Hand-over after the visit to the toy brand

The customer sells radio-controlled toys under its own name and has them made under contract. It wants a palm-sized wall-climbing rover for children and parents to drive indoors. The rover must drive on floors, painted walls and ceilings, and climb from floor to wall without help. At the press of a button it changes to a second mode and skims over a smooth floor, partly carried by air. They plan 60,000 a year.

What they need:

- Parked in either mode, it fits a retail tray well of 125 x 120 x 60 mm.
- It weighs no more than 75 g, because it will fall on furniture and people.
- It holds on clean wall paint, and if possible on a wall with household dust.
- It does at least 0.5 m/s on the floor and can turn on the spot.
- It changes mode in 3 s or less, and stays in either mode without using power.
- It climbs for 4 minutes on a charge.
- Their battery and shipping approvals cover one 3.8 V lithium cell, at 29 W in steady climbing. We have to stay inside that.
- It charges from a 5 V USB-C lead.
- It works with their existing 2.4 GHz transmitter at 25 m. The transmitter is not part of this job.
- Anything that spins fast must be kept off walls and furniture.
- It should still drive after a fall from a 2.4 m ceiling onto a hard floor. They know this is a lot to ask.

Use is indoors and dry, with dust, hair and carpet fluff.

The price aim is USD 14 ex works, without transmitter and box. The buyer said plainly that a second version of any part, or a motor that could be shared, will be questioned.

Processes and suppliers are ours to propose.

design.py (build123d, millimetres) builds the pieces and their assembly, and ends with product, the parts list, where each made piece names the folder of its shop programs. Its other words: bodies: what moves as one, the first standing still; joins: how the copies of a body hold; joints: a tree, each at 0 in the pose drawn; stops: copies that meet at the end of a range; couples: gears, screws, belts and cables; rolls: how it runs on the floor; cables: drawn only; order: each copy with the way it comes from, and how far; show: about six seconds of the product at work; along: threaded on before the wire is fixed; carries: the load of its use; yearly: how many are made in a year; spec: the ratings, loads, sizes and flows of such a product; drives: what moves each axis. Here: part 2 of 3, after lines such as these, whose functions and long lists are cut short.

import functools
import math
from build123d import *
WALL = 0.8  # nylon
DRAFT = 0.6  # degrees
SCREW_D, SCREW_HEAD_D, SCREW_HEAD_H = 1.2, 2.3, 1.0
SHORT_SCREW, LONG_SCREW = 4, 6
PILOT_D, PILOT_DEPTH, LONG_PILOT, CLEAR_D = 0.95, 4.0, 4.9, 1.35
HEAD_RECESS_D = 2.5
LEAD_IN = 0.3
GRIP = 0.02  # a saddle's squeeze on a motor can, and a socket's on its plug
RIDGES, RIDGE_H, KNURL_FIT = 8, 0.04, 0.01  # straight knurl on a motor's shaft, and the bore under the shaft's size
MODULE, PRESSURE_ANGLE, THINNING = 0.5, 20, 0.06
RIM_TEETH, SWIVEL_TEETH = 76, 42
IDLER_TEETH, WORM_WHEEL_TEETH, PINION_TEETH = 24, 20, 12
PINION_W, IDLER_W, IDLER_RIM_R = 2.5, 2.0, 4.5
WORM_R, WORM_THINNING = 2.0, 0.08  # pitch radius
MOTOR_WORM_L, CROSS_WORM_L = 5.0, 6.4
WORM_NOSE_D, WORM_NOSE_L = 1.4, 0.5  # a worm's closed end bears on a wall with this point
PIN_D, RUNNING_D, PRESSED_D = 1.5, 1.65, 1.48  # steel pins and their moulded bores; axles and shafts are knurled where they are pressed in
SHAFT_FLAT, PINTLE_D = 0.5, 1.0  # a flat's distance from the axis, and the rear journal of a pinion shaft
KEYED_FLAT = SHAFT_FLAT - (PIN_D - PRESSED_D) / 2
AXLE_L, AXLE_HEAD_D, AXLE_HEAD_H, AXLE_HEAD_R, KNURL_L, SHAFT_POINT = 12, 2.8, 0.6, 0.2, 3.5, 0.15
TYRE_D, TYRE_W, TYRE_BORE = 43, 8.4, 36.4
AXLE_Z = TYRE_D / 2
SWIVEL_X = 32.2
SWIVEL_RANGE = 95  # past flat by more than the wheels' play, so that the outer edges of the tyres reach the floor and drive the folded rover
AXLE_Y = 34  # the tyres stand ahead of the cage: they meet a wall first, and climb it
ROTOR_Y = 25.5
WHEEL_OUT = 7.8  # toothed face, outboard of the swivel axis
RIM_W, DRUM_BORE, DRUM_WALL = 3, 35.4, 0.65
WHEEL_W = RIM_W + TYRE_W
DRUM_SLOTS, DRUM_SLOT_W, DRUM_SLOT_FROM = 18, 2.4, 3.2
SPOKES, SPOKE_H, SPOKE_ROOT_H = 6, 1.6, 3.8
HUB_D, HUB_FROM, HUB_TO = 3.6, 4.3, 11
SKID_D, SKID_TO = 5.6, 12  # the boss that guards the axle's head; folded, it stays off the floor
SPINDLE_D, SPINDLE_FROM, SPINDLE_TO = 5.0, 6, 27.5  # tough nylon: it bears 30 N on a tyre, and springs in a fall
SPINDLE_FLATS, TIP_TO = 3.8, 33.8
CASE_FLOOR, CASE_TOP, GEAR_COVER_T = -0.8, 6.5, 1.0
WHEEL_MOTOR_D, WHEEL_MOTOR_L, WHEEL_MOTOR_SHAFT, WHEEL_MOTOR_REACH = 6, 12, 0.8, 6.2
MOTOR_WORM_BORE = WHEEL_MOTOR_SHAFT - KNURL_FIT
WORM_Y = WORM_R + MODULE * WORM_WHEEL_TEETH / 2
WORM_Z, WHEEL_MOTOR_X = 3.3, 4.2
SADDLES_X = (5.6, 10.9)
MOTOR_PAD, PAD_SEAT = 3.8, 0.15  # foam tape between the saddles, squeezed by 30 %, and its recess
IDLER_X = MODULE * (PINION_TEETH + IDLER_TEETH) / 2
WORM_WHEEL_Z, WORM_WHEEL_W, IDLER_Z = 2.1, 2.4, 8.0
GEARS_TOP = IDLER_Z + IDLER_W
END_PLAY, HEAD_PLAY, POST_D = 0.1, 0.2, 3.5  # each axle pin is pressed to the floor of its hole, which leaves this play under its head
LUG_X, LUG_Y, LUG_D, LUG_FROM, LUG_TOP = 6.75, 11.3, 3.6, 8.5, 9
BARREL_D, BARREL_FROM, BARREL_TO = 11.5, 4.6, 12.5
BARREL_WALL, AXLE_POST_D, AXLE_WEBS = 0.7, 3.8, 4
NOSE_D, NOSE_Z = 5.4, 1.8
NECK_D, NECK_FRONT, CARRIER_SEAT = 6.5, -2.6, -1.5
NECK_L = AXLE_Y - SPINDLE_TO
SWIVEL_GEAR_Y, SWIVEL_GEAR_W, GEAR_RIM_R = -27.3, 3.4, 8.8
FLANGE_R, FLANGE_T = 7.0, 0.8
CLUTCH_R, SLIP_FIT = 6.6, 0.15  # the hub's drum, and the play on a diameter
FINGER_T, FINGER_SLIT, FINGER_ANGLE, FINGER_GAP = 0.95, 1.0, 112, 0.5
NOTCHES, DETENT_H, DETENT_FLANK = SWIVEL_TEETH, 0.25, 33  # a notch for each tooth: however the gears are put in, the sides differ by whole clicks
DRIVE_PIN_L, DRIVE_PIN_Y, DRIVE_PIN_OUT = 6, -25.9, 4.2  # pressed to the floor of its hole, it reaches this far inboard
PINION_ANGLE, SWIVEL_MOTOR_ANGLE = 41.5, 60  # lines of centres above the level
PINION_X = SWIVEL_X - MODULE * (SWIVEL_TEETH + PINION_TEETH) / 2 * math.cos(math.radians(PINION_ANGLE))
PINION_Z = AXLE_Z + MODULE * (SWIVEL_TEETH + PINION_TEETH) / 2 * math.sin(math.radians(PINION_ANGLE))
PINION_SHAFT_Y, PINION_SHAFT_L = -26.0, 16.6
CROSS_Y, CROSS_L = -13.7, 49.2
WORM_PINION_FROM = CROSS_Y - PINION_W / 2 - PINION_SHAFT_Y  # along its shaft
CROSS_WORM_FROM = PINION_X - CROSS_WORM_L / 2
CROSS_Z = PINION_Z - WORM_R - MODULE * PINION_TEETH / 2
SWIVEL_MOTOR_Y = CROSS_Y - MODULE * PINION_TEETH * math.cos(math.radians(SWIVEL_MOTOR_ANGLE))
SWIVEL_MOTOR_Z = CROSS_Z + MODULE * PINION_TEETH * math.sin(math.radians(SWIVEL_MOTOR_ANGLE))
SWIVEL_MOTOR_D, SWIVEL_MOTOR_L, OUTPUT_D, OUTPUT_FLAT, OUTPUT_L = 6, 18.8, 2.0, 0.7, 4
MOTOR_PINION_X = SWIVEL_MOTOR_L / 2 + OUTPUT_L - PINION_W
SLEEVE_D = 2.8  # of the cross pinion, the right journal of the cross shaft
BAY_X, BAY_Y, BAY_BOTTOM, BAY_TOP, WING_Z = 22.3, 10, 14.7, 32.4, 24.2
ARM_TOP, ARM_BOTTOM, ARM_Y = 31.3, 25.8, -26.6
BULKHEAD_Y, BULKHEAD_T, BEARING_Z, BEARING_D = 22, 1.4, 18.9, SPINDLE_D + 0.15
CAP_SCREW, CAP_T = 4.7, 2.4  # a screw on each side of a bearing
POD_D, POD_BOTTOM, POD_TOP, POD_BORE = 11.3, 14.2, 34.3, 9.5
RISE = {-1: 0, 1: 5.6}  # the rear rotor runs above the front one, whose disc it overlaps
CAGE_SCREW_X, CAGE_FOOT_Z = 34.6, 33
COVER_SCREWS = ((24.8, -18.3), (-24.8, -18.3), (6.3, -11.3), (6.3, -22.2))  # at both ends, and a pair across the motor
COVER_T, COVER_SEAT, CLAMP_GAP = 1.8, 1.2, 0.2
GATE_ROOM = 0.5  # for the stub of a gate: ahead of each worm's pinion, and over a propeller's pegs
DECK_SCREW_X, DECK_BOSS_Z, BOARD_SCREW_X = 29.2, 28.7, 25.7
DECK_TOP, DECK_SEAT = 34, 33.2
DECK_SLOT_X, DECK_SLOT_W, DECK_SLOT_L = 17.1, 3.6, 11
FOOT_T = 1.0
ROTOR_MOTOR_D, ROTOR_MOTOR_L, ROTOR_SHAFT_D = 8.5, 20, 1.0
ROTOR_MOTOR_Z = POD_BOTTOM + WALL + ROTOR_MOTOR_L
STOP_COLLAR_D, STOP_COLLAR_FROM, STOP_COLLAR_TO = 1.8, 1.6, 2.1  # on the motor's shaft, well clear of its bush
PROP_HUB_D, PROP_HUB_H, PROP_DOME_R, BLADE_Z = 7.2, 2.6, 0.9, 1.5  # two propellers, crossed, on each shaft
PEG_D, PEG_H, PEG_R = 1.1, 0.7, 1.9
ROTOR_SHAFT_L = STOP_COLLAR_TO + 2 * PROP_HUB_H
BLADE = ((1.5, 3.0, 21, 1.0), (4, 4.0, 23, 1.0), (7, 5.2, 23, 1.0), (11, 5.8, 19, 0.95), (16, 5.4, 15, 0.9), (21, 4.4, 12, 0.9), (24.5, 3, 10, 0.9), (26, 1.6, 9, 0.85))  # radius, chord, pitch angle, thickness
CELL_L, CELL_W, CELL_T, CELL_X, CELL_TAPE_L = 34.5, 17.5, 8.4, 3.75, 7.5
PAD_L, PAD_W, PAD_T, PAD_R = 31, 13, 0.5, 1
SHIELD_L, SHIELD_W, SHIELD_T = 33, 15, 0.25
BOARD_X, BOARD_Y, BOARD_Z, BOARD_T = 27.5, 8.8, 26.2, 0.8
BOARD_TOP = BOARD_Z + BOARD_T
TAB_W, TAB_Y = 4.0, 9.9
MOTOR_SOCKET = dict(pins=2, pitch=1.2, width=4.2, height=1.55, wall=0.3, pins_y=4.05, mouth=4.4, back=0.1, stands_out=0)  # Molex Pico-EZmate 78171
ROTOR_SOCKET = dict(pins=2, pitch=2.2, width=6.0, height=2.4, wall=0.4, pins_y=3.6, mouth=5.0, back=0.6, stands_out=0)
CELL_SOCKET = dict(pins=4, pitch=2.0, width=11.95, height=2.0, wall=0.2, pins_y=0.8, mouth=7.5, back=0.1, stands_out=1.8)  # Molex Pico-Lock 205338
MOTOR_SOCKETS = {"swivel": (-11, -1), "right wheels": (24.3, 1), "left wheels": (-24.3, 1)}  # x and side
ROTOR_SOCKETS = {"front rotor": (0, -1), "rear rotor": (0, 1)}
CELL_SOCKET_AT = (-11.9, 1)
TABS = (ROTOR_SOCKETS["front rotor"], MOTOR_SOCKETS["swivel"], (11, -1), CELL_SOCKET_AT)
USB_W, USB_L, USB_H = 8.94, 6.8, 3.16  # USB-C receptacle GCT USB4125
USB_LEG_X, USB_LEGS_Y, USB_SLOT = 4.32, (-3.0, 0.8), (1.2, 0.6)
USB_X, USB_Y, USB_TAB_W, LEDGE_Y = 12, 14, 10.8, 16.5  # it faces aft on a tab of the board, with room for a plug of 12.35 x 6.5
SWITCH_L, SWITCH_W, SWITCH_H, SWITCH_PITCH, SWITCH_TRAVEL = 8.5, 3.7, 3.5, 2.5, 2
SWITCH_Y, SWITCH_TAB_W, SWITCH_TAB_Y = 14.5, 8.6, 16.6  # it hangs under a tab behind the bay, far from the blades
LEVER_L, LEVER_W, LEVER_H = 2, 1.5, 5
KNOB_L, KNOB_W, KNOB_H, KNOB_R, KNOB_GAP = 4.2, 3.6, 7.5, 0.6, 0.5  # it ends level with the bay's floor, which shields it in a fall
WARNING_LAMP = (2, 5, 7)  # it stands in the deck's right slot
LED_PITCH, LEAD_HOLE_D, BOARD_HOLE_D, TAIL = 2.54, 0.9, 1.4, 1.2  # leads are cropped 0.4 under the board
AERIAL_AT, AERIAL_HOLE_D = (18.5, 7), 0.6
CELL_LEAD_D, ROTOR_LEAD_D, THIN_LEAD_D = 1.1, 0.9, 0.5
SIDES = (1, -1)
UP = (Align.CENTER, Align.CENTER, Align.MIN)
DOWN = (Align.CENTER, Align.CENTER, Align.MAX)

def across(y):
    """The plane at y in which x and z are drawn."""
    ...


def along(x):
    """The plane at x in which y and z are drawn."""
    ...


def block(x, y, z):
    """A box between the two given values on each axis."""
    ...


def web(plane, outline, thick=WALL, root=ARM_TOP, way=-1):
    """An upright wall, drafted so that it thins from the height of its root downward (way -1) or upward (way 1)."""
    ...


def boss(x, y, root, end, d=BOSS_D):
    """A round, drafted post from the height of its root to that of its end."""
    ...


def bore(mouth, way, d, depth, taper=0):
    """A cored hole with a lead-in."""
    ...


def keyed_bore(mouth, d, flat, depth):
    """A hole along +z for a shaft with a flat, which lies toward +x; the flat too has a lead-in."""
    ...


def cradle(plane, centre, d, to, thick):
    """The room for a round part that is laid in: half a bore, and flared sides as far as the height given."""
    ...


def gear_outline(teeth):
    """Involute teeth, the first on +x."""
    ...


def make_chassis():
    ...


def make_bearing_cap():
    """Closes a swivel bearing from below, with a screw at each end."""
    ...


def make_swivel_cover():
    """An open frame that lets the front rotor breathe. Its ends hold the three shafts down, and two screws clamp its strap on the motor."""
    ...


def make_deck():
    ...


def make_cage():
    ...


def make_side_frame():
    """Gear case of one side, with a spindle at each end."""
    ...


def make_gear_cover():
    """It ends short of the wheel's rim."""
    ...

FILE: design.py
def barrel_room():
    with BuildPart() as room:
        with BuildSketch(Plane.XZ):
            inside = BARREL_D / 2 - BARREL_WALL
            Polygon((0, NOSE_Z + 1.6), (NOSE_D / 2 + 0.5, NOSE_Z + 1.6), (inside - 0.1, BARREL_FROM + 0.4), (inside, BARREL_TO), (0, BARREL_TO), align=None)
        revolve(axis=Axis.Z)
    return room.part


def make_wheel_carrier():
    seat, post = AXLE_Y - TIP_TO, WHEEL_OUT + HUB_FROM - END_PLAY
    with BuildPart() as carrier:
        with BuildSketch(Plane.XZ):
            Polygon((0, 0), (NOSE_D / 2 - 0.2, 0), (NOSE_D / 2, NOSE_Z), (BARREL_D / 2, BARREL_FROM), (BARREL_D / 2, BARREL_TO), (0, BARREL_TO), align=None)
        revolve(axis=Axis.Z)
        add(block((-0.8, 0.8), (-BARREL_D / 2 - 0.2, BARREL_D / 2 + 0.2), (BARREL_FROM, BARREL_TO)))  # ribs along the barrel
        add(barrel_room(), mode=Mode.SUBTRACT)
        add(boss(0, 0, NOSE_Z + 1, post, AXLE_POST_D))
        outline = [(1, NOSE_Z + 1), (NOSE_D / 2, NOSE_Z + 1), (BARREL_D / 2 - 0.3, BARREL_FROM + 0.2), (BARREL_D / 2 - 0.3, post - 0.5), (1, post - 0.5)]
        with PolarLocations(0, AXLE_WEBS):  # webs that lead the wheel's load into the barrel
            add(web(Plane.XZ, outline, WALL, NOSE_Z, 1))
        with BuildSketch():  # neck
            Polygon((NECK_FRONT, 0), (NECK_FRONT, NECK_D / 2 - 0.85), (NECK_FRONT + 0.4, NECK_D / 2 - 0.45), (0, NECK_D / 2), (NECK_L, NECK_D / 2 - 0.06), (NECK_L, 0), align=None)
        revolve(axis=Axis.X)
        with BuildSketch(along(seat)):  # socket for the spindle's tip
            Circle(SPINDLE_D / 2 + 0.03)
            Rectangle(SPINDLE_D + 1, SPINDLE_FLATS + 0.06, mode=Mode.INTERSECT)
        extrude(amount=NECK_L, taper=-DRAFT, mode=Mode.SUBTRACT)
        with Locations(Plane((NECK_FRONT, 0, 0), z_dir=(-1, 0, 0))):
            CounterBoreHole(CLEAR_D / 2, HEAD_RECESS_D / 2, CARRIER_SEAT - NECK_FRONT, 3)
        add(bore((0, 0, post), (0, 0, -1), PRESSED_D, post - (WHEEL_OUT + HUB_TO + HEAD_PLAY - AXLE_L)), mode=Mode.SUBTRACT)
    return carrier.part


def drum_room():
    return boss(0, 0, 0, WHEEL_W - DRUM_WALL, DRUM_BORE)


@functools.cache
def make_wheel():
    inner = DRUM_BORE / 2
    with BuildPart() as wheel:
        with BuildSketch(Plane.XY.offset(RIM_W)):
            add(gear_outline(RIM_TEETH))
        extrude(amount=-RIM_W, taper=DRAFT)
        add(boss(0, 0, RIM_W, WHEEL_W, DRUM_BORE + 2 * DRUM_WALL))
        add(drum_room(), mode=Mode.SUBTRACT)
        Cylinder(inner - 1.0, WHEEL_W, align=UP, mode=Mode.SUBTRACT)
        slot = cradle(along(inner + 0.8), (0, DRUM_SLOT_FROM + DRUM_SLOT_W / 2), DRUM_SLOT_W, WHEEL_W + 1, 2)
        with PolarLocations(0, DRUM_SLOTS, 180 / DRUM_SLOTS):
            add(slot, mode=Mode.SUBTRACT)
        with BuildPart():  # spokes, deepest at the hub
            with BuildSketch(Plane.XY.offset(WHEEL_W)):
                with PolarLocations(0, SPOKES):
                    Rectangle(inner + 0.3, WALL, align=(Align.MIN, Align.CENTER))
            extrude(amount=-SPOKE_ROOT_H, taper=DRAFT)
            with BuildSketch(Plane.XZ):
                Polygon((SKID_D / 2, WHEEL_W - SPOKE_ROOT_H), (inner + 1, WHEEL_W - SPOKE_H), (inner + 1, WHEEL_W - SPOKE_ROOT_H), align=None)
            revolve(axis=Axis.Z, mode=Mode.SUBTRACT)
        add(boss(0, 0, WHEEL_W, WHEEL_W - SPOKE_H, SKID_D))
        add(boss(0, 0, HUB_TO, HUB_FROM, HUB_D))
        add(boss(0, 0, WHEEL_W, SKID_TO, SKID_D))
        fillet(wheel.edges().group_by(Axis.Z)[-1], 0.5)
        with Locations((0, 0, SKID_TO)):
            Hole(AXLE_HEAD_D / 2 + 0.2, SKID_TO - HUB_TO)
        add(bore((0, 0, HUB_TO), (0, 0, -1), RUNNING_D, HUB_TO), mode=Mode.SUBTRACT)
    return wheel.part


def make_tyre():
    with BuildPart() as tyre:  # open-cell natural latex foam, bought to a friction of 1.0 or more on wall paint; the pores are left smooth
        with BuildSketch():
            Circle(TYRE_D / 2)
            Circle(TYRE_BORE / 2, mode=Mode.SUBTRACT)
        extrude(amount=TYRE_W)
    return tyre.part


# ---------------------------------------------------------------- gears and shafts


def detent():
    """A vee that points at the axis from +x."""
    apex, deep = CLUTCH_R - DETENT_H, DETENT_H + SLIP_FIT
    half = deep / math.tan(math.radians(DETENT_FLANK))
    return Face(Wire.make_polygon([(apex, 0), (apex + deep, -half), (apex + deep, half)]))


def make_swivel_gear():
    """Its web is slit into four spring fingers, each with a detent that sits in a notch of the clutch hub."""
    inner = CLUTCH_R + SLIP_FIT / 2
    slit_r = inner + FINGER_T + FINGER_SLIT / 2
    with BuildPart() as gear:
        extrude(gear_outline(SWIVEL_TEETH), SWIVEL_GEAR_W)
        Cylinder(GEAR_RIM_R, FLANGE_T, align=UP, mode=Mode.SUBTRACT)
        with BuildSketch():
            Circle(inner)
            add([detent().rotate(Axis.Z, middle + s * 3 * 180 / NOTCHES) for middle in (0, 180) for s in SIDES], mode=Mode.SUBTRACT)
            Rectangle(2 * slit_r, FINGER_GAP)
            for middle in (0, 180):
                with BuildLine(mode=Mode.PRIVATE) as slit:
                    CenterArc((0, 0), slit_r, middle - FINGER_ANGLE / 2, FINGER_ANGLE)
                SlotArc(slit.edge(), FINGER_SLIT)
        extrude(amount=SWIVEL_GEAR_W, mode=Mode.SUBTRACT)
    return gear.part


def make_clutch_hub():
    """Keyed by the drive pin, which its slot also traps. The gear lies between its flange and the bosses of the bulkhead."""
    length, floor = -SWIVEL_GEAR_Y - BULKHEAD_Y - BULKHEAD_T / 2 - END_PLAY, 2.0
    with BuildPart() as hub:
        Cylinder(FLANGE_R, FLANGE_T, align=UP)
        with BuildSketch():
            Circle(CLUTCH_R)
            with PolarLocations(0, NOTCHES, 180 / NOTCHES):
                add(detent(), mode=Mode.SUBTRACT)
        extrude(amount=SWIVEL_GEAR_W)
        add(boss(0, 0, SWIVEL_GEAR_W, floor, 2 * (CLUTCH_R - DETENT_H - WALL)), mode=Mode.SUBTRACT)
        add(boss(0, 0, floor, length, SPINDLE_D + 1.6))
        with BuildSketch():
            Circle((SPINDLE_D + SLIP_FIT) / 2)
            Rectangle(2 * (DRIVE_PIN_OUT + SLIP_FIT), PIN_D + 0.1)
        extrude(amount=length, taper=-DRAFT / 2, mode=Mode.SUBTRACT)
    return hub.part


def make_idler():
    with BuildPart() as gear:
        extrude(gear_outline(IDLER_TEETH), IDLER_W)
        with BuildSketch():  # cored to a web
            Circle(IDLER_RIM_R)
            Circle(POST_D / 2, mode=Mode.SUBTRACT)
        extrude(amount=IDLER_W - WALL, mode=Mode.SUBTRACT)
        add(bore((0, 0, 0), (0, 0, 1), RUNNING_D, IDLER_W), mode=Mode.SUBTRACT)
    return gear.part


def make_pinion():
    with BuildPart() as gear:
        extrude(gear_outline(PINION_TEETH), PINION_W)
        add(keyed_bore(0, PRESSED_D, KEYED_FLAT, PINION_W), mode=Mode.SUBTRACT)
    return gear.part


def make_cross_pinion():
    """It is pressed up to the end of the shaft's flat, and its sleeve covers that flat in the bearing."""
    length = CROSS_WORM_FROM - MOTOR_PINION_X - 0.2
    with BuildPart() as gear:
        extrude(gear_outline(PINION_TEETH), PINION_W)
        add(boss(0, 0, PINION_W, length, SLEEVE_D + 0.08))
        add(keyed_bore(0, PRESSED_D, KEYED_FLAT, length), mode=Mode.SUBTRACT)
    return gear.part


def make_motor_pinion():
    with BuildPart() as gear:
        extrude(gear_outline(PINION_TEETH), PINION_W)
        add(keyed_bore(0, OUTPUT_D - 0.04, OUTPUT_FLAT - 0.02, PINION_W), mode=Mode.SUBTRACT)
    return gear.part


def make_worm_wheel():
    """Worm wheel and the pinion that turns both idlers, in one piece."""
    with BuildPart() as gear:
        extrude(gear_outline(WORM_WHEEL_TEETH), WORM_WHEEL_W)
        extrude(gear_outline(PINION_TEETH), GEARS_TOP - WORM_WHEEL_Z)
        add(bore((0, 0, GEARS_TOP - WORM_WHEEL_Z), (0, 0, -1), RUNNING_D, GEARS_TOP), mode=Mode.SUBTRACT)
    return gear.part


def worm(length, hole, left=False):
    """Centred on the origin, with the middle of a groove on +x. The shaft is pressed to the floor of the hole, behind the nose."""
    lead, root, tip = math.pi * MODULE, WORM_R - 1.25 * MODULE, WORM_R + MODULE
    root_half, tip_half = ((lead / 2 + WORM_THINNING) / 2 + (r - WORM_R) * math.tan(math.radians(PRESSURE_ANGLE)) for r in (root, tip + 0.05))
    turns = math.ceil(length / lead / 2 + 0.5)
    with BuildPart() as screw:
        Cylinder(tip, length)
        with BuildSketch(Plane.XZ, mode=Mode.PRIVATE) as groove:
            Polygon((root, -root_half), (tip + 0.05, -tip_half), (tip + 0.05, tip_half), (root, root_half), align=None)
        turn = sweep(groove.sketch, Edge.make_helix(lead, lead, WORM_R, lefthand=left), is_frenet=True, mode=Mode.PRIVATE)
        for k in range(-turns, turns):
            add(turn.moved(Location((0, 0, k * lead))), mode=Mode.SUBTRACT)
        with Locations((0, 0, length / 2)):
            Cone(WORM_NOSE_D / 2, 0.25, WORM_NOSE_L, align=UP)
        add(hole, mode=Mode.SUBTRACT)
    return screw.part


def motor_worm_hole():
    return bore((0, 0, -MOTOR_WORM_L / 2), (0, 0, 1), MOTOR_WORM_BORE, WHEEL_MOTOR_REACH - WHEEL_MOTOR_X + MOTOR_WORM_L / 2)


def cross_worm_hole():
    return keyed_bore(-CROSS_WORM_L / 2, PRESSED_D, KEYED_FLAT, CROSS_L / 2 - CROSS_WORM_FROM)


def make_motor_worm():
    return worm(MOTOR_WORM_L, motor_worm_hole())


def make_right_worm():
    return worm(CROSS_WORM_L, cross_worm_hole())


def make_left_worm():
    return worm(CROSS_WORM_L, cross_worm_hole(), left=True)


def shaft(length):
    with BuildPart() as rod:
        Cylinder(PIN_D / 2, length, align=UP)
        chamfer(rod.edges().filter_by(GeomType.CIRCLE), SHAFT_POINT)
    return rod.part


CROSS_FLATS = ((0, CROSS_L / 2 - CROSS_WORM_FROM + 0.2), (CROSS_L / 2 + MOTOR_PINION_X, CROSS_L))
PINION_FLATS = ((0, PINION_W), (WORM_PINION_FROM, PINION_SHAFT_L))
PINTLE_FROM = WORM_PINION_FROM + PINION_W + 0.1


def make_cross_shaft():
    """Its flats lie in line, and time the left worm to the right."""
    with BuildPart() as rod:
        add(shaft(CROSS_L))
        add([block((SHAFT_FLAT, PIN_D), (-PIN_D, PIN_D), flat) for flat in CROSS_FLATS], mode=Mode.SUBTRACT)
    return rod.part


def pinion_shaft_profile():
    r, pintle = PIN_D / 2, PINTLE_D / 2 - 0.01
    return [(0, 0), (r - SHAFT_POINT, 0), (r, SHAFT_POINT), (r, PINTLE_FROM), (pintle, PINTLE_FROM + 0.5), (pintle, PINION_SHAFT_L - 0.1), (pintle - 0.1, PINION_SHAFT_L), (0, PINION_SHAFT_L)]


def make_pinion_shaft():
    """Its flats lie in line, and their ends stop the two pinions."""
    with BuildPart() as rod:
        with BuildSketch(Plane.XZ):
            Polygon(*pinion_shaft_profile(), align=None)
        revolve(axis=Axis.Z)
        add([block((SHAFT_FLAT, PIN_D), (-PIN_D, PIN_D), flat) for flat in PINION_FLATS], mode=Mode.SUBTRACT)
    return rod.part


def make_axle_pin():
    """Knurled at its tip; the origin is under the head."""
    with BuildPart() as pin:
        Cylinder(PIN_D / 2, AXLE_L, align=DOWN)
        chamfer(pin.edges().sort_by(Axis.Z)[0], SHAFT_POINT)
        Cylinder(AXLE_HEAD_D / 2, AXLE_HEAD_H, align=UP)
        fillet(pin.edges().sort_by(Axis.Z)[-1], AXLE_HEAD_R)
    return pin.part


# ---------------------------------------------------------------- propellers


def blade_section(chord, thick):
    """Cambered: round edges, the nose toward +x, a nearly flat face above, and an arched back that looks at the wall."""
    nose, tail = (chord / 2, 0), (-chord / 2, 0)
    with BuildSketch() as section:
        with BuildLine():
            for crown, edge in ((0.1 * thick, 0.3 * thick), (-1.5 * thick, -0.65 * thick)):
                Bezier(nose, (chord / 2, edge), (chord / 5, crown), (-chord / 2, edge * 0.7), tail)
        make_face()
    return section.sketch


def make_front_propeller():
    """Two blades; it blows upward when it turns anticlockwise, seen from above. The lower one of a pair sits on the shaft's collar, and its pegs clock the upper one."""
    with BuildPart() as prop:
        for radius, chord, pitch, thick in BLADE:
            with BuildSketch(along(radius)):
                with Locations((0, BLADE_Z)):
                    add(blade_section(chord, thick), rotation=-pitch)
        blade = loft()
        add(blade, rotation=(0, 0, 180))
        with BuildPart() as hub:
            Cylinder(PROP_HUB_D / 2, PROP_HUB_H, align=UP)
            fillet(hub.edges().sort_by(Axis.Z)[-1], PROP_DOME_R)
        add([boss(s * PEG_R, 0, PROP_HUB_H, PROP_HUB_H + PEG_H, PEG_D) for s in SIDES])
        add([bore((0, s * PEG_R, 0), (0, 0, 1), PEG_D + 0.1, PEG_H + GATE_ROOM) for s in SIDES], mode=Mode.SUBTRACT)
        add(bore((0, 0, 0), (0, 0, 1), ROTOR_SHAFT_D - KNURL_FIT, PROP_HUB_H), mode=Mode.SUBTRACT)
    return prop.part


def make_rear_propeller():
    with BuildPart() as prop:
        mirror(make_front_propeller(), about=Plane.XZ)
    return prop.part


# ---------------------------------------------------------------- board, knob and pads


def socket_place(x, side, kind):
    """The middle between a socket's pins; its mouth looks along its -y."""
    return Location((x, side * kind["pins_y"], BOARD_TOP), (0, 0, 90 + 90 * side))


def make_board():
    with BuildPart() as board:
        with BuildSketch():
            Rectangle(2 * BOARD_X, 2 * BOARD_Y)
            with Locations(*[(x, side * BOARD_Y) for x, side in TABS]):
                Rectangle(TAB_W, 2 * (TAB_Y - BOARD_Y))
            with Locations((USB_X, 0)):
                Rectangle(USB_TAB_W, USB_Y + USB_L / 2, align=(Align.CENTER, Align.MIN))
            Rectangle(SWITCH_TAB_W, SWITCH_TAB_Y, align=(Align.CENTER, Align.MIN))
        extrude(amount=BOARD_T)
        fillet(board.edges().filter_by(Axis.Z), 0.5)
        with BuildSketch():
            with GridLocations(2 * BOARD_SCREW_X, 0, 2, 1):
                Circle(BOARD_HOLE_D / 2)
            with Locations(*[(k * SWITCH_PITCH, SWITCH_Y) for k in (-1, 0, 1)], *[at for s in SIDES for at in ((s * LED_PITCH / 2, 0), (DECK_SLOT_X, s * LED_PITCH / 2))]):
                Circle(LEAD_HOLE_D / 2)
            with Locations(*[(USB_X + s * USB_LEG_X, USB_Y + y) for s in SIDES for y in USB_LEGS_Y]):
                SlotOverall(*USB_SLOT, rotation=90)
            with Locations(AERIAL_AT):
                Circle(AERIAL_HOLE_D / 2)
        extrude(amount=BOARD_T, mode=Mode.SUBTRACT)
    return board.part


def knob_socket():
    return block(*((-(size - 0.04) / 2, (size - 0.04) / 2) for size in (LEVER_L, LEVER_W)), (0, LEVER_H - KNOB_GAP))


def make_switch_knob():
    """Pressed on until the lever meets the floor of its socket."""
    with BuildPart() as knob:
        with BuildSketch():
            Rectangle(KNOB_L, KNOB_W)
        extrude(amount=KNOB_H, taper=DRAFT)
        fillet(knob.edges() - knob.edges().group_by(Axis.Z)[0], KNOB_R)
        add(knob_socket(), mode=Mode.SUBTRACT)
    return knob.part


def die_cut(length, width, thick):
    with BuildPart() as patch:
        with BuildSketch():
            RectangleRounded(length, width, PAD_R)
        extrude(amount=thick)
    return patch.part


def make_cell_pad():
    return die_cut(PAD_L, PAD_W, PAD_T)  # double-sided foam tape


def make_motor_pad():
    return die_cut(MOTOR_PAD, MOTOR_PAD, PAD_T)  # the same tape; it keeps a wheel motor from turning


def make_cell_shield():
    return die_cut(SHIELD_L, SHIELD_W, SHIELD_T)  # self-adhesive film between the pouch and the board's pins


# ---------------------------------------------------------------- bought parts


def motor_can(d, length, shaft_d, nose_d):
    with BuildPart() as can:
        Cylinder(d / 2, length, align=DOWN)
        fillet(can.edges().sort_by(Axis.Z)[-1], 0.4)
        Cylinder(nose_d / 2, 0.5, align=UP)
        with Locations((0, 0, -length)):
            Cylinder(d / 2 - 0.5, 0.3, align=UP, mode=Mode.SUBTRACT)  # the brush cap lies inside the rim
        with Locations((0, 0, 0.5)):
            Hole(shaft_d / 2 + 0.03, length - 1.5)
    return can.part


def motor_shaft(d, inside, reach, knurl_from=None):
    with BuildPart() as rotor:
        with Locations((0, 0, reach)):
            Cylinder(d / 2, reach + inside, align=DOWN)
        chamfer(rotor.edges().sort_by(Axis.Z)[-1], 0.1)
        if knurl_from:
            with BuildSketch(Plane.XY.offset(knurl_from)):
                with PolarLocations(d / 2, RIDGES):
                    RegularPolygon(RIDGE_H, 4)
            extrude(amount=reach - knurl_from - LEAD_IN)
    return rotor.part


def make_rotor_motor():
    return motor_can(ROTOR_MOTOR_D, ROTOR_MOTOR_L, ROTOR_SHAFT_D, 3.0)


def make_rotor_shaft():
    with BuildPart() as rotor:
        add(motor_shaft(ROTOR_SHAFT_D, ROTOR_MOTOR_L - 3, ROTOR_SHAFT_L, knurl_from=STOP_COLLAR_TO + LEAD_IN))
        with Locations((0, 0, STOP_COLLAR_FROM)):
            Cylinder(STOP_COLLAR_D / 2, STOP_COLLAR_TO - STOP_COLLAR_FROM, align=UP)
    return rotor.part


def make_wheel_motor():
    return motor_can(WHEEL_MOTOR_D, WHEEL_MOTOR_L, WHEEL_MOTOR_SHAFT, 2.2)


def make_wheel_motor_shaft():
    return motor_shaft(WHEEL_MOTOR_SHAFT, WHEEL_MOTOR_L - 3, WHEEL_MOTOR_REACH, knurl_from=2)


def make_swivel_motor():
    with BuildPart() as case:
        Cylinder(SWIVEL_MOTOR_D / 2, SWIVEL_MOTOR_L, align=DOWN)
        with Locations((0, 0, -8.8)):  # seam between gearhead and motor
            Torus(SWIVEL_MOTOR_D / 2, 0.15, mode=Mode.SUBTRACT)
        Hole(OUTPUT_D / 2 + 0.03, 3)
    return case.part


def make_swivel_motor_shaft():
    with BuildPart() as output:
        add(motor_shaft(OUTPUT_D, 2.9, OUTPUT_L))
        add(block((OUTPUT_FLAT, OUTPUT_D), (-1, 1), (OUTPUT_L - PINION_W, OUTPUT_L)), mode=Mode.SUBTRACT)
    return output.part


def make_cell():
    with BuildPart() as cell:
        Box(CELL_L, CELL_W, CELL_T, align=UP)
        fillet(cell.edges().filter_by(Axis.X), 1.4)
        fillet(cell.faces().sort_by(Axis.X)[-1].edges(), 0.6)
        with Locations(*[(0, s * CELL_W / 2, CELL_T / 2) for s in SIDES]):
            Box(CELL_L - 2, 0.3, 0.2, mode=Mode.SUBTRACT)  # edge of the folded seam
    return cell.part


def make_cell_end():
    with BuildPart() as end:  # protection board under yellow tape
        with Locations((-(CELL_L + CELL_TAPE_L) / 2, 0, CELL_T / 2)):
            Box(CELL_TAPE_L, CELL_W - 0.6, CELL_T - 1)
        fillet(end.edges().filter_by(Axis.X), 1.2)
    return end.part


def tapping_screw(length):
    with BuildPart() as screw:
        with BuildSketch(Plane.XZ):
            Polygon((0, -length), (0.1, -length), (SCREW_D / 2, 0.96 - length), (SCREW_D / 2, 0), (SCREW_HEAD_D / 2, 0), (SCREW_HEAD_D / 2, 0.58), (0.75, SCREW_HEAD_H), (0, SCREW_HEAD_H), align=None)
        revolve(axis=Axis.Z)
        with BuildSketch(Plane.XY.offset(SCREW_HEAD_H)):
            Rectangle(1.3, 0.3)
            Rectangle(0.3, 1.3)
        extrude(amount=-0.6, mode=Mode.SUBTRACT)
    return screw.part


def make_short_screw():
    return tapping_screw(SHORT_SCREW)


def make_long_screw():
    return tapping_screw(LONG_SCREW)


def make_drive_pin():
    return shaft(DRIVE_PIN_L)


def socket(kind, room):
    with BuildPart() as header:
        add(block((-kind["width"] / 2, kind["width"] / 2), (-kind["mouth"], kind["back"]), (0, kind["height"])))
        add(room, mode=Mode.SUBTRACT)
        with GridLocations(kind["pitch"], 0, kind["pins"], 1):
            Box(0.3 * kind["pitch"], 0.7, 0.15, align=UP)  # flat solder tails
    return header.part


def upright_plug(kind, grip):
    """Pressed down into its socket; its shoulders key it, and take a pull on the leads."""
    half, front, height = kind["width"] / 2 - 0.35 + grip, -kind["mouth"], (kind["wall"], kind["height"])
    with BuildPart() as housing:
        add(block((-half, half), (front + 0.8 - grip, grip - 0.4), height))
        add(block((0.6 - half, half - 0.6), (front, front + 1), height))
    return housing.part


def make_motor_plug():
    return upright_plug(MOTOR_SOCKET, GRIP)


def make_motor_socket():
    return socket(MOTOR_SOCKET, upright_plug(MOTOR_SOCKET, 0))


def make_rotor_plug():
    return upright_plug(ROTOR_SOCKET, GRIP)


def make_rotor_socket():
    return socket(ROTOR_SOCKET, upright_plug(ROTOR_SOCKET, 0))


def make_cell_plug(grip=GRIP):
    """Pushed in lengthwise; the rib on top keys it."""
    half, front, wall, top = CELL_SOCKET["width"] / 2, -CELL_SOCKET["mouth"], CELL_SOCKET["wall"], CELL_SOCKET["height"] - CELL_SOCKET["wall"]
    with BuildPart() as housing:
        add(block((0.45 - half - grip, half - 0.45 + grip), (front, -1), (wall, top - wall)))
        add(block((-0.4, 0.4), (front, -1), (wall, top)))
        add(block((-half, half), (front - CELL_SOCKET["stands_out"], front), (wall / 2, top)))
    return housing.part


def make_cell_socket():
    return socket(CELL_SOCKET, make_cell_plug(grip=0))


def make_charging_socket():
    with BuildPart() as usb:
        with BuildSketch(across(USB_L / 2)):
            with Locations((0, USB_H / 2)):
                RectangleRounded(USB_W, USB_H, 1.25)
        extrude(amount=USB_L)
        with BuildSketch(across(USB_L / 2)):
            with Locations((0, USB_H / 2)):
                RectangleRounded(8.34, 2.56, 0.95)  # USB-C mouth and tongue
                Rectangle(6.69, 0.7, mode=Mode.SUBTRACT)
        extrude(amount=6.2, mode=Mode.SUBTRACT)
        with Locations(*[(s * USB_LEG_X, y, -1) for s in SIDES for y in USB_LEGS_Y]):
            Box(0.3, 0.8, 1 + USB_H / 2, align=UP)
    return usb.part


def make_switch():
    with BuildPart() as body:
        Box(SWITCH_L, SWITCH_W, SWITCH_H, align=UP)
        with Locations((0, 0, SWITCH_H)):
            Box(LEVER_L + SWITCH_TRAVEL, LEVER_W + 0.2, 2, mode=Mode.SUBTRACT)
        with GridLocations(SWITCH_PITCH, 0, 3, 1):
            Box(0.6, 0.4, TAIL, align=DOWN)
    return body.part


def make_switch_lever():
    with BuildPart() as lever:
        with Locations((0, 0, SWITCH_H - 0.95)):
            Box(LEVER_L, LEVER_W, LEVER_H + 0.95, align=UP)
    return lever.part


def make_lamp():
    with BuildPart() as led:
        Cylinder(1.5, 5.15, align=UP)
        fillet(led.edges().sort_by(Axis.Z)[-1], 1.45)
        Cylinder(1.9, 1, align=UP)
        with GridLocations(LED_PITCH, 0, 2, 1):
            Box(0.5, 0.5, TAIL, align=DOWN)
    return led.part


def make_warning_lamp():
    with BuildPart() as led:
        Box(*WARNING_LAMP, align=UP)
        with GridLocations(0, LED_PITCH, 1, 2):
            Box(0.5, 0.5, TAIL, align=DOWN)
    return led.part


# ---------------------------------------------------------------- places


def aim(at, z_dir, x_dir=None, turn=0):
    """A place whose z points along z_dir, turned about it."""
    return Plane(at, x_dir=x_dir, z_dir=z_dir).location * Rot(0, 0, turn)


def side_frame(s):
    """The frame of the right (1) or left (-1) side; the two are the same pieces, turned half round."""
    return aim((s * SWIVEL_X, 0, AXLE_Z), (s, 0, 0), (0, s, 0))


def on_side(s, x, y, z):
    """A point of a side frame, in the car."""
    return list((side_frame(s) * Pos(x, y, z)).position)


def corner(s, e):
    """Where the wheel axis of the front (-1) or rear (1) corner of a side meets the swivel axis; x points to the middle of the car."""
    return aim((s * SWIVEL_X, e * AXLE_Y, AXLE_Z), (s, 0, 0), (0, -e, 0))


def mating_turn(line, teeth, mate_teeth):
    """How far a gear is turned to mesh with one that has a tooth on +x and sees it in the direction line."""
    return line + 180 + (180 + line * teeth) / mate_teeth


CORNERS = [(s, e) for s in SIDES for e in (-1, 1)]  # front right, rear right, front left, rear left
WHEEL_TURN = 360 / RIM_TEETH * 2
WHEEL_MOTOR_AT = aim((WHEEL_MOTOR_X, WORM_Y, WORM_Z), (-1, 0, 0), (0, -1, 0))
SWITCH_AT = Location((0, SWITCH_Y, BOARD_Z), (180, 0, 0))
CELL_AT = Location((CELL_X, 0, BAY_BOTTOM + WALL + PAD_T))
PINION_TURN = mating_turn(PINION_ANGLE, SWIVEL_TEETH, PINION_TEETH)
CROSS_TURN = -(-PINION_TURN * PINION_TEETH % 360)  # brings a groove of each worm under its pinion's tooth
CROSS_AT = aim((0, CROSS_Y, CROSS_Z), (1, 0, 0), (0, 0, 1), CROSS_TURN)
SWIVEL_MOTOR_AT = aim((SWIVEL_MOTOR_L / 2, SWIVEL_MOTOR_Y, SWIVEL_MOTOR_Z), (1, 0, 0), (0, 0, 1), CROSS_TURN + mating_turn(90 - SWIVEL_MOTOR_ANGLE - CROSS_TURN, PINION_TEETH, PINION_TEETH))


def pinion_shaft_at(s):
    return aim((s * PINION_X, PINION_SHAFT_Y, PINION_Z), (0, 1, 0), (-s, 0, 0), s * PINION_TURN)

def rotor_at(e):
    return Pos(0, e * ROTOR_Y, ROTOR_MOTOR_Z + RISE[e])


if __name__ == "__main__":
    side_frame_, gear_cover, carrier, wheel, tyre = make_side_frame(), make_gear_cover(), make_wheel_carrier(), make_wheel(), make_tyre()
    swivel_gear, clutch_hub, worm_wheel, idler, pinion, motor_worm = make_swivel_gear(), make_clutch_hub(), make_worm_wheel(), make_idler(), make_pinion(), make_motor_worm()
    axle_pin, drive_pin, pinion_shaft, cap = make_axle_pin(), make_drive_pin(), make_pinion_shaft(), make_bearing_cap()
    motor_pad, rotor_socket, rotor_plug = make_motor_pad(), make_rotor_socket(), make_rotor_plug()
    front_propeller, rear_propeller = make_front_propeller(), make_rear_propeller()
    rotor_motor, rotor_shaft, wheel_motor, wheel_motor_shaft = make_rotor_motor(), make_rotor_shaft(), make_wheel_motor(), make_wheel_motor_shaft()
    short_screw, long_screw, motor_socket, motor_plug = make_short_screw(), make_long_screw(), make_motor_socket(), make_motor_plug()
    assembly = Compound(children=[
        Location() * make_chassis(),  # Chassis-1
        Location() * make_deck(),  # Deck-1
        Location() * make_cage(),  # Cage-1
        Location() * make_swivel_cover(),  # Swivel cover-1
        *[Pos(s * SWIVEL_X, e * BULKHEAD_Y, BEARING_Z) * cap for s, e in CORNERS],  # Bearing cap
        *[side_frame(s) * side_frame_ for s in SIDES],  # Side frame
        *[side_frame(s) * gear_cover for s in SIDES],  # Gear cover
        *[side_frame(s) * Pos(sum(SADDLES_X) / 2, WORM_Y, CASE_TOP + PAD_SEAT - PAD_T) * motor_pad for s in SIDES],  # Motor pad
        *[side_frame(s) * WHEEL_MOTOR_AT * wheel_motor for s in SIDES],  # Wheel motor
        *[side_frame(s) * WHEEL_MOTOR_AT * wheel_motor_shaft for s in SIDES],  # Wheel motor shaft
        *[side_frame(s) * WHEEL_MOTOR_AT * Pos(0, 0, WHEEL_MOTOR_X) * motor_worm for s in SIDES],  # Motor worm
        *[side_frame(s) * Pos(0, 0, WORM_WHEEL_Z) * worm_wheel for s in SIDES],  # Worm wheel
        *[side_frame(s) * Location((s * e * IDLER_X, 0, IDLER_Z), (0, 0, 180 / IDLER_TEETH)) * idler for s, e in CORNERS],  # Idler
        *[corner(s, e) * carrier for s, e in CORNERS],  # Wheel carrier
        *[corner(s, e) * Location((0, 0, WHEEL_OUT), (0, 0, WHEEL_TURN)) * wheel for s, e in CORNERS],  # Wheel
        *[corner(s, e) * Pos(0, 0, WHEEL_OUT + RIM_W) * tyre for s, e in CORNERS],  # Tyre
        *[corner(s, e) * Pos(0, 0, WHEEL_OUT + HUB_TO + HEAD_PLAY) * axle_pin for s, e in CORNERS],  # Axle pin
        *[side_frame(s) * Pos(s * e * IDLER_X, 0, GEARS_TOP + HEAD_PLAY) * axle_pin for s, e in CORNERS],  # Axle pin
        *[side_frame(s) * Pos(0, 0, GEARS_TOP + HEAD_PLAY) * axle_pin for s in SIDES],  # Axle pin
        *[aim((s * SWIVEL_X, SWIVEL_GEAR_Y, AXLE_Z), (0, 1, 0), (1, 0, 0)) * swivel_gear for s in SIDES],  # Swivel gear
        *[aim((s * SWIVEL_X, SWIVEL_GEAR_Y, AXLE_Z), (0, 1, 0), (1, 0, 0)) * clutch_hub for s in SIDES],  # Clutch hub
        *[aim((s * (SWIVEL_X - DRIVE_PIN_OUT), DRIVE_PIN_Y, AXLE_Z), (s, 0, 0)) * drive_pin for s in SIDES],  # Drive pin
        *[pinion_shaft_at(s) * pinion_shaft for s in SIDES],  # Pinion shaft
        *[pinion_shaft_at(s) * Location((0, 0, PINION_W), (180, 0, 0)) * pinion for s in SIDES],  # Pinion
        *[pinion_shaft_at(s) * Pos(0, 0, WORM_PINION_FROM) * pinion for s in SIDES],  # Pinion
        CROSS_AT * Pos(0, 0, MOTOR_PINION_X) * make_cross_pinion(),  # Cross pinion-1
        CROSS_AT * Pos(0, 0, -CROSS_L / 2) * make_cross_shaft(),  # Cross shaft-1
        CROSS_AT * Pos(0, 0, PINION_X) * make_right_worm(),  # Right worm-1
        CROSS_AT * Location((0, 0, -PINION_X), (180, 0, 0)) * make_left_worm(),  # Left worm-1
        SWIVEL_MOTOR_AT * make_swivel_motor(),  # Swivel motor-1
        SWIVEL_MOTOR_AT * make_swivel_motor_shaft(),  # Swivel motor shaft-1
        SWIVEL_MOTOR_AT * Pos(0, 0, OUTPUT_L - PINION_W) * make_motor_pinion(),  # Motor pinion-1
        *[rotor_at(e) * rotor_motor for e in (-1, 1)],  # Rotor motor
        *[rotor_at(e) * rotor_shaft for e in (-1, 1)],  # Rotor shaft
        *[rotor_at(-1) * Location((0, 0, STOP_COLLAR_TO + k * PROP_HUB_H), (0, 0, 90 - 90 * k)) * front_propeller for k in (0, 1)],  # Front propeller
        *[rotor_at(1) * Location((0, 0, STOP_COLLAR_TO + k * PROP_HUB_H), (0, 0, 90 * k)) * rear_propeller for k in (0, 1)],  # Rear propeller
        CELL_AT * Pos(0, 0, -PAD_T) * make_cell_pad(),  # Cell pad-1
        CELL_AT * Pos(0, 0, CELL_T) * make_cell_shield(),  # Cell shield-1
        CELL_AT * make_cell(),  # Cell-1
        CELL_AT * make_cell_end(),  # Cell end-1
        Pos(0, 0, BOARD_Z) * make_board(),  # Board-1
        *[socket_place(*at, MOTOR_SOCKET) * motor_socket for at in MOTOR_SOCKETS.values()],  # Motor socket
        *[socket_place(*at, MOTOR_SOCKET) * motor_plug for at in MOTOR_SOCKETS.values()],  # Motor plug
        *[socket_place(*at, ROTOR_SOCKET) * rotor_socket for at in ROTOR_SOCKETS.values()],  # Rotor socket
        *[socket_place(*at, ROTOR_SOCKET) * rotor_plug for at in ROTOR_SOCKETS.values()],  # Rotor plug
        socket_place(*CELL_SOCKET_AT, CELL_SOCKET) * make_cell_socket(),  # Cell socket-1
        socket_place(*CELL_SOCKET_AT, CELL_SOCKET) * make_cell_plug(),  # Cell plug-1
        Pos(USB_X, USB_Y, BOARD_TOP) * make_charging_socket(),  # Charging socket-1
        Pos(0, 0, BOARD_TOP) * make_lamp(),  # Lamp-1
        Pos(DECK_SLOT_X, 0, BOARD_TOP) * make_warning_lamp(),  # Warning lamp-1
        SWITCH_AT * make_switch(),  # Switch-1
        SWITCH_AT * Pos(-SWITCH_TRAVEL / 2, 0, 0) * make_switch_lever(),  # Switch lever-1
        SWITCH_AT * Pos(-SWITCH_TRAVEL / 2, 0, SWITCH_H + KNOB_GAP) * make_switch_knob(),  # Switch knob-1
        *[Pos(s * CAGE_SCREW_X, e * BULKHEAD_Y, CAGE_FOOT_Z + FOOT_T) * short_screw for s, e in CORNERS],  # Short screw
        *[Pos(*at, ARM_TOP + COVER_SEAT) * short_screw for at in COVER_SCREWS],  # Short screw
        *[Pos(s * BOARD_SCREW_X, 0, BOARD_TOP) * short_screw for s in SIDES],  # Short screw
        *[Pos(s * DECK_SCREW_X, 0, DECK_SEAT) * short_screw for s in SIDES],  # Short screw
        *[corner(s, e) * aim((CARRIER_SEAT, 0, 0), (-1, 0, 0)) * long_screw for s, e in CORNERS],  # Long screw
        *[side_frame(s) * Pos(s * e * LUG_X, LUG_Y, LUG_TOP) * long_screw for s, e in CORNERS],  # Long screw
        *[aim((s * (SWIVEL_X + k * CAP_SCREW), e * BULKHEAD_Y, BEARING_Z - CAP_T), (0, 0, -1)) * long_screw for k in (-1, 1) for s, e in CORNERS],  # Long screw
    ])


# ---------------------------------------------------------------- the product

BLUE, WHITE, BLACK, NATURAL = "#14aadc plastic", "white plastic", "#2b2b2e plastic", "#dfe6ea plastic"
POM, NYLON, SHAFT_STEEL, AXLE_STEEL = "acetal (POM)", "PA6", "cold-heading steel C10C", "bolt steel 23MnB4"
ROTOR_MOTOR = "coreless motor 8.5 x 20, knurled shaft 1 with a stop collar, 3.7 V, 4.5 A, 0.2 ohm, 56000 rpm without load"
WHEEL_MOTOR = "coreless motor 6 x 12, long knurled shaft 0.8, 3.7 V, 0.4 A, 48000 rpm without load"
SWIVEL_MOTOR = "planetary gear motor 6 x 18.8, 136:1, 3.7 V, 0.15 A, 310 rpm, 0.015 N m"
CELL = "high-voltage lithium polymer pouch cell 841742, 3.8 V, 550 mAh, 30C, with leads, and a 15 A protection board that carries its thermistor"
SWITCH = "miniature slider SS-12D00G5, changeover, 0.5 A, 2 mm travel"
SIDE_NAMES = {1: "right", -1: "left"}
END_NAMES = {-1: "front", 1: "rear"}


def made(name, material, finish, **more):
    return {name: {"folder": name.lower().replace(" ", "_"), "material": material, "finish": finish, **more}}


def bought(name, sold_as, material, finish, grams):
    return {name: {"bought": sold_as, "material": material, "finish": finish, "grams": grams}}


def copies(name, *numbers):
    return [f"{name}-{n}" for n in numbers]


def put(names, way, travel):
    return {"put": names if isinstance(names, list) else [names], "from": list(way), "travel": travel}


def hinge(name, on, at, axis, **more):
    return {"name": name, "type": "hinge", "on": on, "moves": name, "at": list(at), "axis": list(axis), **more}


def geared(follows, drive, ratio, follower, driver):
    return {"follows": follows, "drive": drive, "ratio": ratio, "between": [follower, driver]}


ABOVE, BELOW, FRONT = (0, 0, 1), (0, 0, -1), (0, -1, 0)
bodies, joints, couples, joins, stops, drives = {"frame": ["Chassis-1"]}, [], [], [], [], []
side_steps, clutch_steps, wheel_steps = [], [], []

for n, s in enumerate(SIDES, 1):
    side, out = SIDE_NAMES[s], (s, 0, 0)
    swivel, wheel_numbers = f"{side} swivel", (2 * n - 1, 2 * n)
    gear_pins = copies("Axle pin", *(k + 4 for k in wheel_numbers), 8 + n)
    cover_screws = copies("Long screw", *(k + 4 for k in wheel_numbers))
    bodies[swivel] = [*(f"{name}-{n}" for name in ("Side frame", "Gear cover", "Motor pad", "Wheel motor", "Swivel gear", "Clutch hub", "Drive pin")), *gear_pins, *cover_screws,
                      *(f"{name}-{k}" for name in ("Wheel carrier", "Axle pin", "Long screw") for k in wheel_numbers)]
    bodies[f"{side} worm wheel"] = [f"Worm wheel-{n}"]
    bodies[f"{side} wheel motor"] = [f"Wheel motor shaft-{n}", f"Motor worm-{n}"]
    bodies[f"{side} pinions"] = [f"Pinion shaft-{n}", *copies("Pinion", n, n + 2)]
    joints += [
        hinge(swivel, "frame", (s * SWIVEL_X, 0, AXLE_Z), (0, s, 0), range=[0, SWIVEL_RANGE], lifted=True),
        hinge(f"{side} worm wheel", swivel, on_side(s, 0, 0, WORM_Z), out),
        hinge(f"{side} wheel motor", swivel, on_side(s, WHEEL_MOTOR_X, WORM_Y, WORM_Z), (0, s, 0)),
        hinge(f"{side} pinions", "frame", (s * PINION_X, CROSS_Y, PINION_Z), (0, s, 0)),
    ]
    stops += [{"joint": swivel, "at": at, "between": [f"Side frame-{n}", "Chassis-1"]} for at in (0, SWIVEL_RANGE)]
    for k, e in zip(wheel_numbers, (-1, 1)):
        name = f"{END_NAMES[e]} {side}"
        bodies[f"{name} wheel"], bodies[f"{name} idler"] = [f"Wheel-{k}", f"Tyre-{k}"], [f"Idler-{k}"]
        joints += [hinge(f"{name} wheel", swivel, on_side(s, s * e * AXLE_Y, 0, WHEEL_OUT + HUB_TO / 2), out),
                   hinge(f"{name} idler", swivel, on_side(s, s * e * IDLER_X, 0, IDLER_Z), out)]
        joins += [[f"Tyre-{k}", f"Wheel-{k}", "glue"], [f"Axle pin-{k}", f"Wheel carrier-{k}", "press"]]
        wheel_steps += [{"group": f"{name} wheel", "steps": [{"put": [f"Wheel-{k}"]}, put(f"Tyre-{k}", out, 12)]}, put(f"@{name} wheel", out, 20), put(f"Axle pin-{k}", out, 16)]
    front, rear = wheel_numbers
    couples += [
        geared(f"front {side} idler", f"front {side} wheel", -RIM_TEETH / IDLER_TEETH, f"Idler-{front}", f"Wheel-{front}"),
        geared(f"{side} worm wheel", f"front {side} idler", -IDLER_TEETH / PINION_TEETH, f"Worm wheel-{n}", f"Idler-{front}"),
        geared(f"rear {side} idler", f"{side} worm wheel", -PINION_TEETH / IDLER_TEETH, f"Idler-{rear}", f"Worm wheel-{n}"),
        geared(f"rear {side} wheel", f"rear {side} idler", -IDLER_TEETH / RIM_TEETH, f"Wheel-{rear}", f"Idler-{rear}"),
        geared(f"{side} wheel motor", f"{side} worm wheel", WORM_WHEEL_TEETH, f"Motor worm-{n}", f"Worm wheel-{n}"),
    ]
    # 127:1 at 40 % from 0.28 mN m running and 0.95 mN m stalled, for both wheels of the side; a wall takes 0.007 N m, and the corner onto it 0.011.
    # The worm locks it. It runs in silicone grease in its closed case, and its nose bears on the case's wall.
    drives.append({"joint": f"front {side} wheel", "by": [f"Wheel motor-{n}", f"Wheel motor shaft-{n}"], "rated": 0.014, "peak": 0.048, "speed": 1600})
    joins += [
        [f"Motor worm-{n}", f"Wheel motor shaft-{n}", "press"],
        [f"Drive pin-{n}", f"Side frame-{n}", "press"], *([f"Motor pad-{n}", f"{name}-{n}", "glue"] for name in ("Gear cover", "Wheel motor")),
        *([pin, f"Side frame-{n}", "press"] for pin in gear_pins), *([gear, f"Pinion shaft-{n}", "press"] for gear in copies("Pinion", n, n + 2)),
    ]
    side_steps += [
        {"group": f"{side} wheel motor", "steps": [{"put": [f"Wheel motor-{n}", f"Wheel motor shaft-{n}"]}, put(f"Motor worm-{n}", (0, -s, 0), 8)]},
        {"group": f"{side} gear cover", "steps": [{"put": [f"Gear cover-{n}"]}, put(f"Motor pad-{n}", (-s, 0, 0), 6)]},
        {"group": f"{side} side", "steps": [
            {"put": [f"Side frame-{n}"]}, put(f"@{side} wheel motor", out, 12), put(f"Worm wheel-{n}", out, 12), put(f"@{side} gear cover", out, 10), put(cover_screws, out, 8),
            put(copies("Idler", *wheel_numbers), out, 6), put(gear_pins, out, 15), put(f"Drive pin-{n}", (-s, 0, 0), 12)]},
        put(f"@{side} side", BELOW, 30),
        {"group": f"{side} pinions", "steps": [{"put": [f"Pinion shaft-{n}"]}, put(f"Pinion-{n}", FRONT, 5), put(f"Pinion-{n + 2}", (0, 1, 0), 7)]},
        put(f"@{side} pinions", ABOVE, 12),
    ]
    clutch_steps += [{"group": f"{side} clutch", "steps": [{"put": [f"Clutch hub-{n}"]}, put(f"Swivel gear-{n}", (0, 1, 0), 8)]}, put(f"@{side} clutch", FRONT, 20)]
    for k, e in zip(wheel_numbers, (-1, 1)):
        clutch_steps += [put(f"Wheel carrier-{k}", (0, e, 0), 12), put(f"Long screw-{k}", (0, e, 0), 10)]

bodies["cross shaft"] = ["Cross shaft-1", "Right worm-1", "Left worm-1", "Cross pinion-1"]
bodies["swivel motor"] = ["Swivel motor shaft-1", "Motor pinion-1"]
bodies["switch"] = ["Switch lever-1", "Switch knob-1"]
joints += [
    hinge("cross shaft", "frame", (0, CROSS_Y, CROSS_Z), (1, 0, 0)),
    hinge("swivel motor", "frame", (SWIVEL_MOTOR_L / 2, SWIVEL_MOTOR_Y, SWIVEL_MOTOR_Z), (1, 0, 0)),
    {"name": "switch", "type": "slide", "on": "frame", "moves": "switch", "at": [0, SWITCH_Y, BOARD_Z - SWITCH_H], "axis": [1, 0, 0], "range": [0, SWITCH_TRAVEL], "holds_by": ["Switch lever-1", "Switch-1"]},
]
stops += [{"joint": "switch", "at": at, "between": ["Switch lever-1", "Switch-1"]} for at in (0, SWITCH_TRAVEL)]
couples += [
    geared("right pinions", "right swivel", -SWIVEL_TEETH / PINION_TEETH, "Pinion-1", "Swivel gear-1"),
    geared("cross shaft", "right pinions", PINION_TEETH, "Right worm-1", "Pinion-3"),
    geared("swivel motor", "cross shaft", -1, "Motor pinion-1", "Cross pinion-1"),
    geared("left pinions", "cross shaft", 1 / PINION_TEETH, "Pinion-4", "Left worm-1"),
    geared("left swivel", "left pinions", -PINION_TEETH / SWIVEL_TEETH, "Swivel gear-2", "Pinion-2"),
]
# 42:1 at 35 % from 4 mN m running, for both sides together; folding on the floor takes 0.023 N m. Gears and bearings are greased. Each clutch slips at 0.06 N m, in clicks of one tooth.
# Each move runs at full voltage until the motor's shunt shows 0.17 A, and for 3 s at most, since soft clutches stay under that. One clicking clutch takes 0.15 A and two take 0.19 A,
# so a side that is ahead clicks at its stop until the other arrives, and the motor is cut with both on their stops. A move that runs out of time ends as the current next rises.
drives.append({"joint": "right swivel", "by": ["Swivel motor-1", "Swivel motor shaft-1"], "rated": 0.06, "peak": 0.12, "speed": 44})

for n, e in enumerate((-1, 1), 1):
    rotor, propellers = f"{END_NAMES[e]} rotor", copies(f"{END_NAMES[e].capitalize()} propeller", 1, 2)
    bodies[rotor] = [f"Rotor shaft-{n}", *propellers]
    joints.append(hinge(rotor, "frame", (0, e * ROTOR_Y, ROTOR_MOTOR_Z + RISE[e]), ABOVE))
    joins += [[f"Rotor motor-{n}", "Chassis-1", "press"], *([prop, f"Rotor shaft-{n}", "press"] for prop in propellers)]
    # On a wall: 34600 rpm, 2.4 mN m and 3.9 A at 3.1 V give 0.46 N from each pair of propellers in free air, and 0.44 N on average over the chassis; in reverse it gives 0.17 N.
    # The controller holds that current by the shunt. With 0.055 ohm in cell, plug and main transistor and 0.05 in each bridge and its leads, it lasts down to 3.75 V
    # at rest, a tenth of the charge. Near there it is eased to 3.6 A, which leaves 0.81 N from both rotors and stays within 29 W. It gives 4.5 A and 0.51 N in turns and corners while the cell is over 4.1 V, and cuts a rotor that draws its limit at half voltage.
    # The 3.4 W lost in a motor bring the front can to about 95 C in its vented nylon pod.
    drives.append({"joint": rotor, "by": [f"Rotor motor-{n}", f"Rotor shaft-{n}"], "rated": 0.0024, "peak": 0.0027, "speed": 208000})

MOTOR_NUMBERS = range(1, len(MOTOR_SOCKETS) + 1)
ON_BOARD = [*copies("Motor socket", *MOTOR_NUMBERS), *copies("Rotor socket", 1, 2), "Cell socket-1", "Charging socket-1", "Lamp-1", "Warning lamp-1"]
joins += [
    *([part, "Cross shaft-1", "press"] for part in bodies["cross shaft"][1:]),
    ["Motor pinion-1", "Swivel motor shaft-1", "press"], ["Switch knob-1", "Switch lever-1", "press"],
    ["Cell pad-1", "Chassis-1", "glue"], ["Cell-1", "Cell pad-1", "glue"], ["Cell shield-1", "Cell-1", "glue"], ["Cell end-1", "Cell-1", "glue"],
    *([part, "Board-1", "solder"] for part in (*ON_BOARD, "Switch-1")),
    *([f"Motor plug-{n}", f"Motor socket-{n}", "press"] for n in MOTOR_NUMBERS), *([f"Rotor plug-{n}", f"Rotor socket-{n}", "press"] for n in (1, 2)),
    ["Cell plug-1", "Cell socket-1", "press"],  # the plugs latch in their sockets
]


def lead(d, colour, *way):
    return {"d": d, "finish": f"{colour} rubber", "through": [[body, list(at), list(heading)] for body, at, heading in way]}


def plug_end(x, side, kind, pole):
    """Where a lead enters a plug; pole counts half pitches from the middle toward the first pin."""
    return "frame", (x + side * pole * kind["pitch"] / 2, side * (kind["pins_y"] + kind["mouth"] + kind["stands_out"]), BOARD_TOP + kind["height"] / 2), (0, -side, 0)


# Supply rails
#   Cell, 3.8 V (4.35 full), cut by its protection board at 15 A: two 1.1 leads and two contacts of the keyed plug for each pole, 12 A.
#   Motor rail, 3.8 V, 7.6 A on a wall, 8.3 A just before the rotors are eased, 7.7 A after that, and 12 A with both rotors at their limit and all three other motors stalled: from the cell through the main transistor.
#     The slide switch under the rover drives its gate, and is the stop that cuts every drive.
#   Logic rail, 3.0 V, 30 mA: a second transistor on the same switch feeds the regulator for controller, radio and lamps; the red one warns of a low cell before grip fails.
#   Charging rail, 5 V, 0.3 A: USB-C socket at the rear, linear charger for 4.35 V, cell.
# Motors, each on a reversing bridge, with two leads and a keyed plug
#   Front and rear rotor, 3.9 A each, limited to 4.5 A by a 10 milliohm shunt: bridge for 12 A and 5 A in reverse, plug for 5 A, 0.9 leads out of the pod's floor and up between the spines.
#   Right and left wheels, 0.4 A each and 1.35 A stalled, reversed by a ramp: bridge for 5 A, plug for 3 A, 0.5 leads that cross the swivel in a slack loop.
#   Swivel, 0.15 A and 0.25 A stalled, with a 1 ohm shunt: bridge for 5 A, plug for 3 A, 0.5 leads under the cover and over the cross shaft.
# Inputs: the aerial, a wire 31 long with a free end, the three shunts, and a divider that watches the cell. The worms hold wheels and swivel, so there are no brakes or encoders.
cables = []
for pole, colour in ((1, "red"), (-1, "black")):
    for e, riser in ((-1, -BAY_Y - 2.2), (1, SWITCH_TAB_Y + 1.7)):
        end = plug_end(*ROTOR_SOCKETS[f"{END_NAMES[e]} rotor"], ROTOR_SOCKET, pole)
        (x, _, z), floor, bend = end[1], POD_BOTTOM + RISE[e] + WALL - ROTOR_LEAD_D / 2, 3 * ROTOR_LEAD_D + 0.1
        way = [("frame", (x, e * (ROTOR_Y - out), floor), (0, -e, 0)) for out in (2.5, 4.3)]
        way += [("frame", (x, riser, 23.8), ABOVE), ("frame", (x, riser, z - bend), ABOVE), ("frame", (x, riser - e * bend, z), (0, -e, 0))]
        cables.append(lead(ROTOR_LEAD_D, colour, *way, end))

    end = plug_end(*MOTOR_SOCKETS["swivel"], MOTOR_SOCKET, pole)
    start = ("frame", (-SWIVEL_MOTOR_L / 2, SWIVEL_MOTOR_Y - 0.6 * pole, SWIVEL_MOTOR_Z), (-1, 0, 0))
    cables.append(lead(THIN_LEAD_D, colour, start, ("frame", (end[1][0] - 1.2, SWIVEL_MOTOR_Y + 2.8, SWIVEL_MOTOR_Z - 0.8), (0, 1, -0.4)), end))

    for s in SIDES:
        swivel, apart = f"{SIDE_NAMES[s]} swivel", 0.35 * pole
        end = plug_end(*MOTOR_SOCKETS[f"{SIDE_NAMES[s]} wheels"], MOTOR_SOCKET, pole)
        way = [(swivel, on_side(s, WHEEL_MOTOR_X + WHEEL_MOTOR_L + aft, WORM_Y - 0.9 + apart, z), (-s, 0, 0)) for aft, z in ((0.3, WORM_Z - 2), (0.5, CASE_FLOOR))]
        if s > 0:
            way += [(swivel, (27.6 - apart, 15.8, 23.6), BELOW), ("frame", (24.2, 15.2 + apart, 19.4), (-1, 0, 0)), ("frame", (21, 15 + apart, 22.8), ABOVE),
                    ("frame", (end[1][0] - 0.7, 12.6, 27.4), (0.4, -1, 0.4))]
        else:
            way += [(swivel, (-28.5, -12, 23.4 + apart), (0, 1, 0)), ("frame", (-28.6, 10.5, 23.4 + apart), (0, 1, 0)), ("frame", (end[1][0] - 1.8, 13.6, 26), (0.7, 0, 1)), ("frame", (end[1][0] - 0.1, 10.6, 27.9), (0.1, -1, 0))]
        cables.append(lead(THIN_LEAD_D, colour, *way, end))

    for contact in (pole, 3 * pole):
        end = plug_end(*CELL_SOCKET_AT, CELL_SOCKET, contact)
        x = CELL_X - CELL_L / 2 - 2.2 + 0.6 * contact
        cables.append(lead(CELL_LEAD_D, colour, ("frame", (x, CELL_W / 2 - 0.3, 20), (0, 1, 0)), ("frame", ((x + end[1][0]) / 2, 15.5, 24), (0.6, 0, 1)), end))

aerial_z = BOARD_TOP + 2.6
cables.append(lead(THIN_LEAD_D, "white", ("frame", (*AERIAL_AT, BOARD_TOP), ABOVE), ("frame", (AERIAL_AT[0] - 2.6, AERIAL_AT[1], aerial_z), (-1, 0, 0)),
                   ("frame", (12, 3, aerial_z), FRONT), ("frame", (12, -3, aerial_z), FRONT), ("frame", (16, -7, aerial_z), (1, 0, 0)), ("frame", (24.5, -7, aerial_z), (1, 0, 0))))

product = {
    "name": "Wall-climbing RC rover",
    "yearly": 60000,
    "pieces": {
        **made("Chassis", NYLON, BLUE), **made("Deck", NYLON, BLUE), **made("Cage", NYLON, BLACK), **made("Swivel cover", NYLON, BLUE), **made("Bearing cap", NYLON, BLUE),
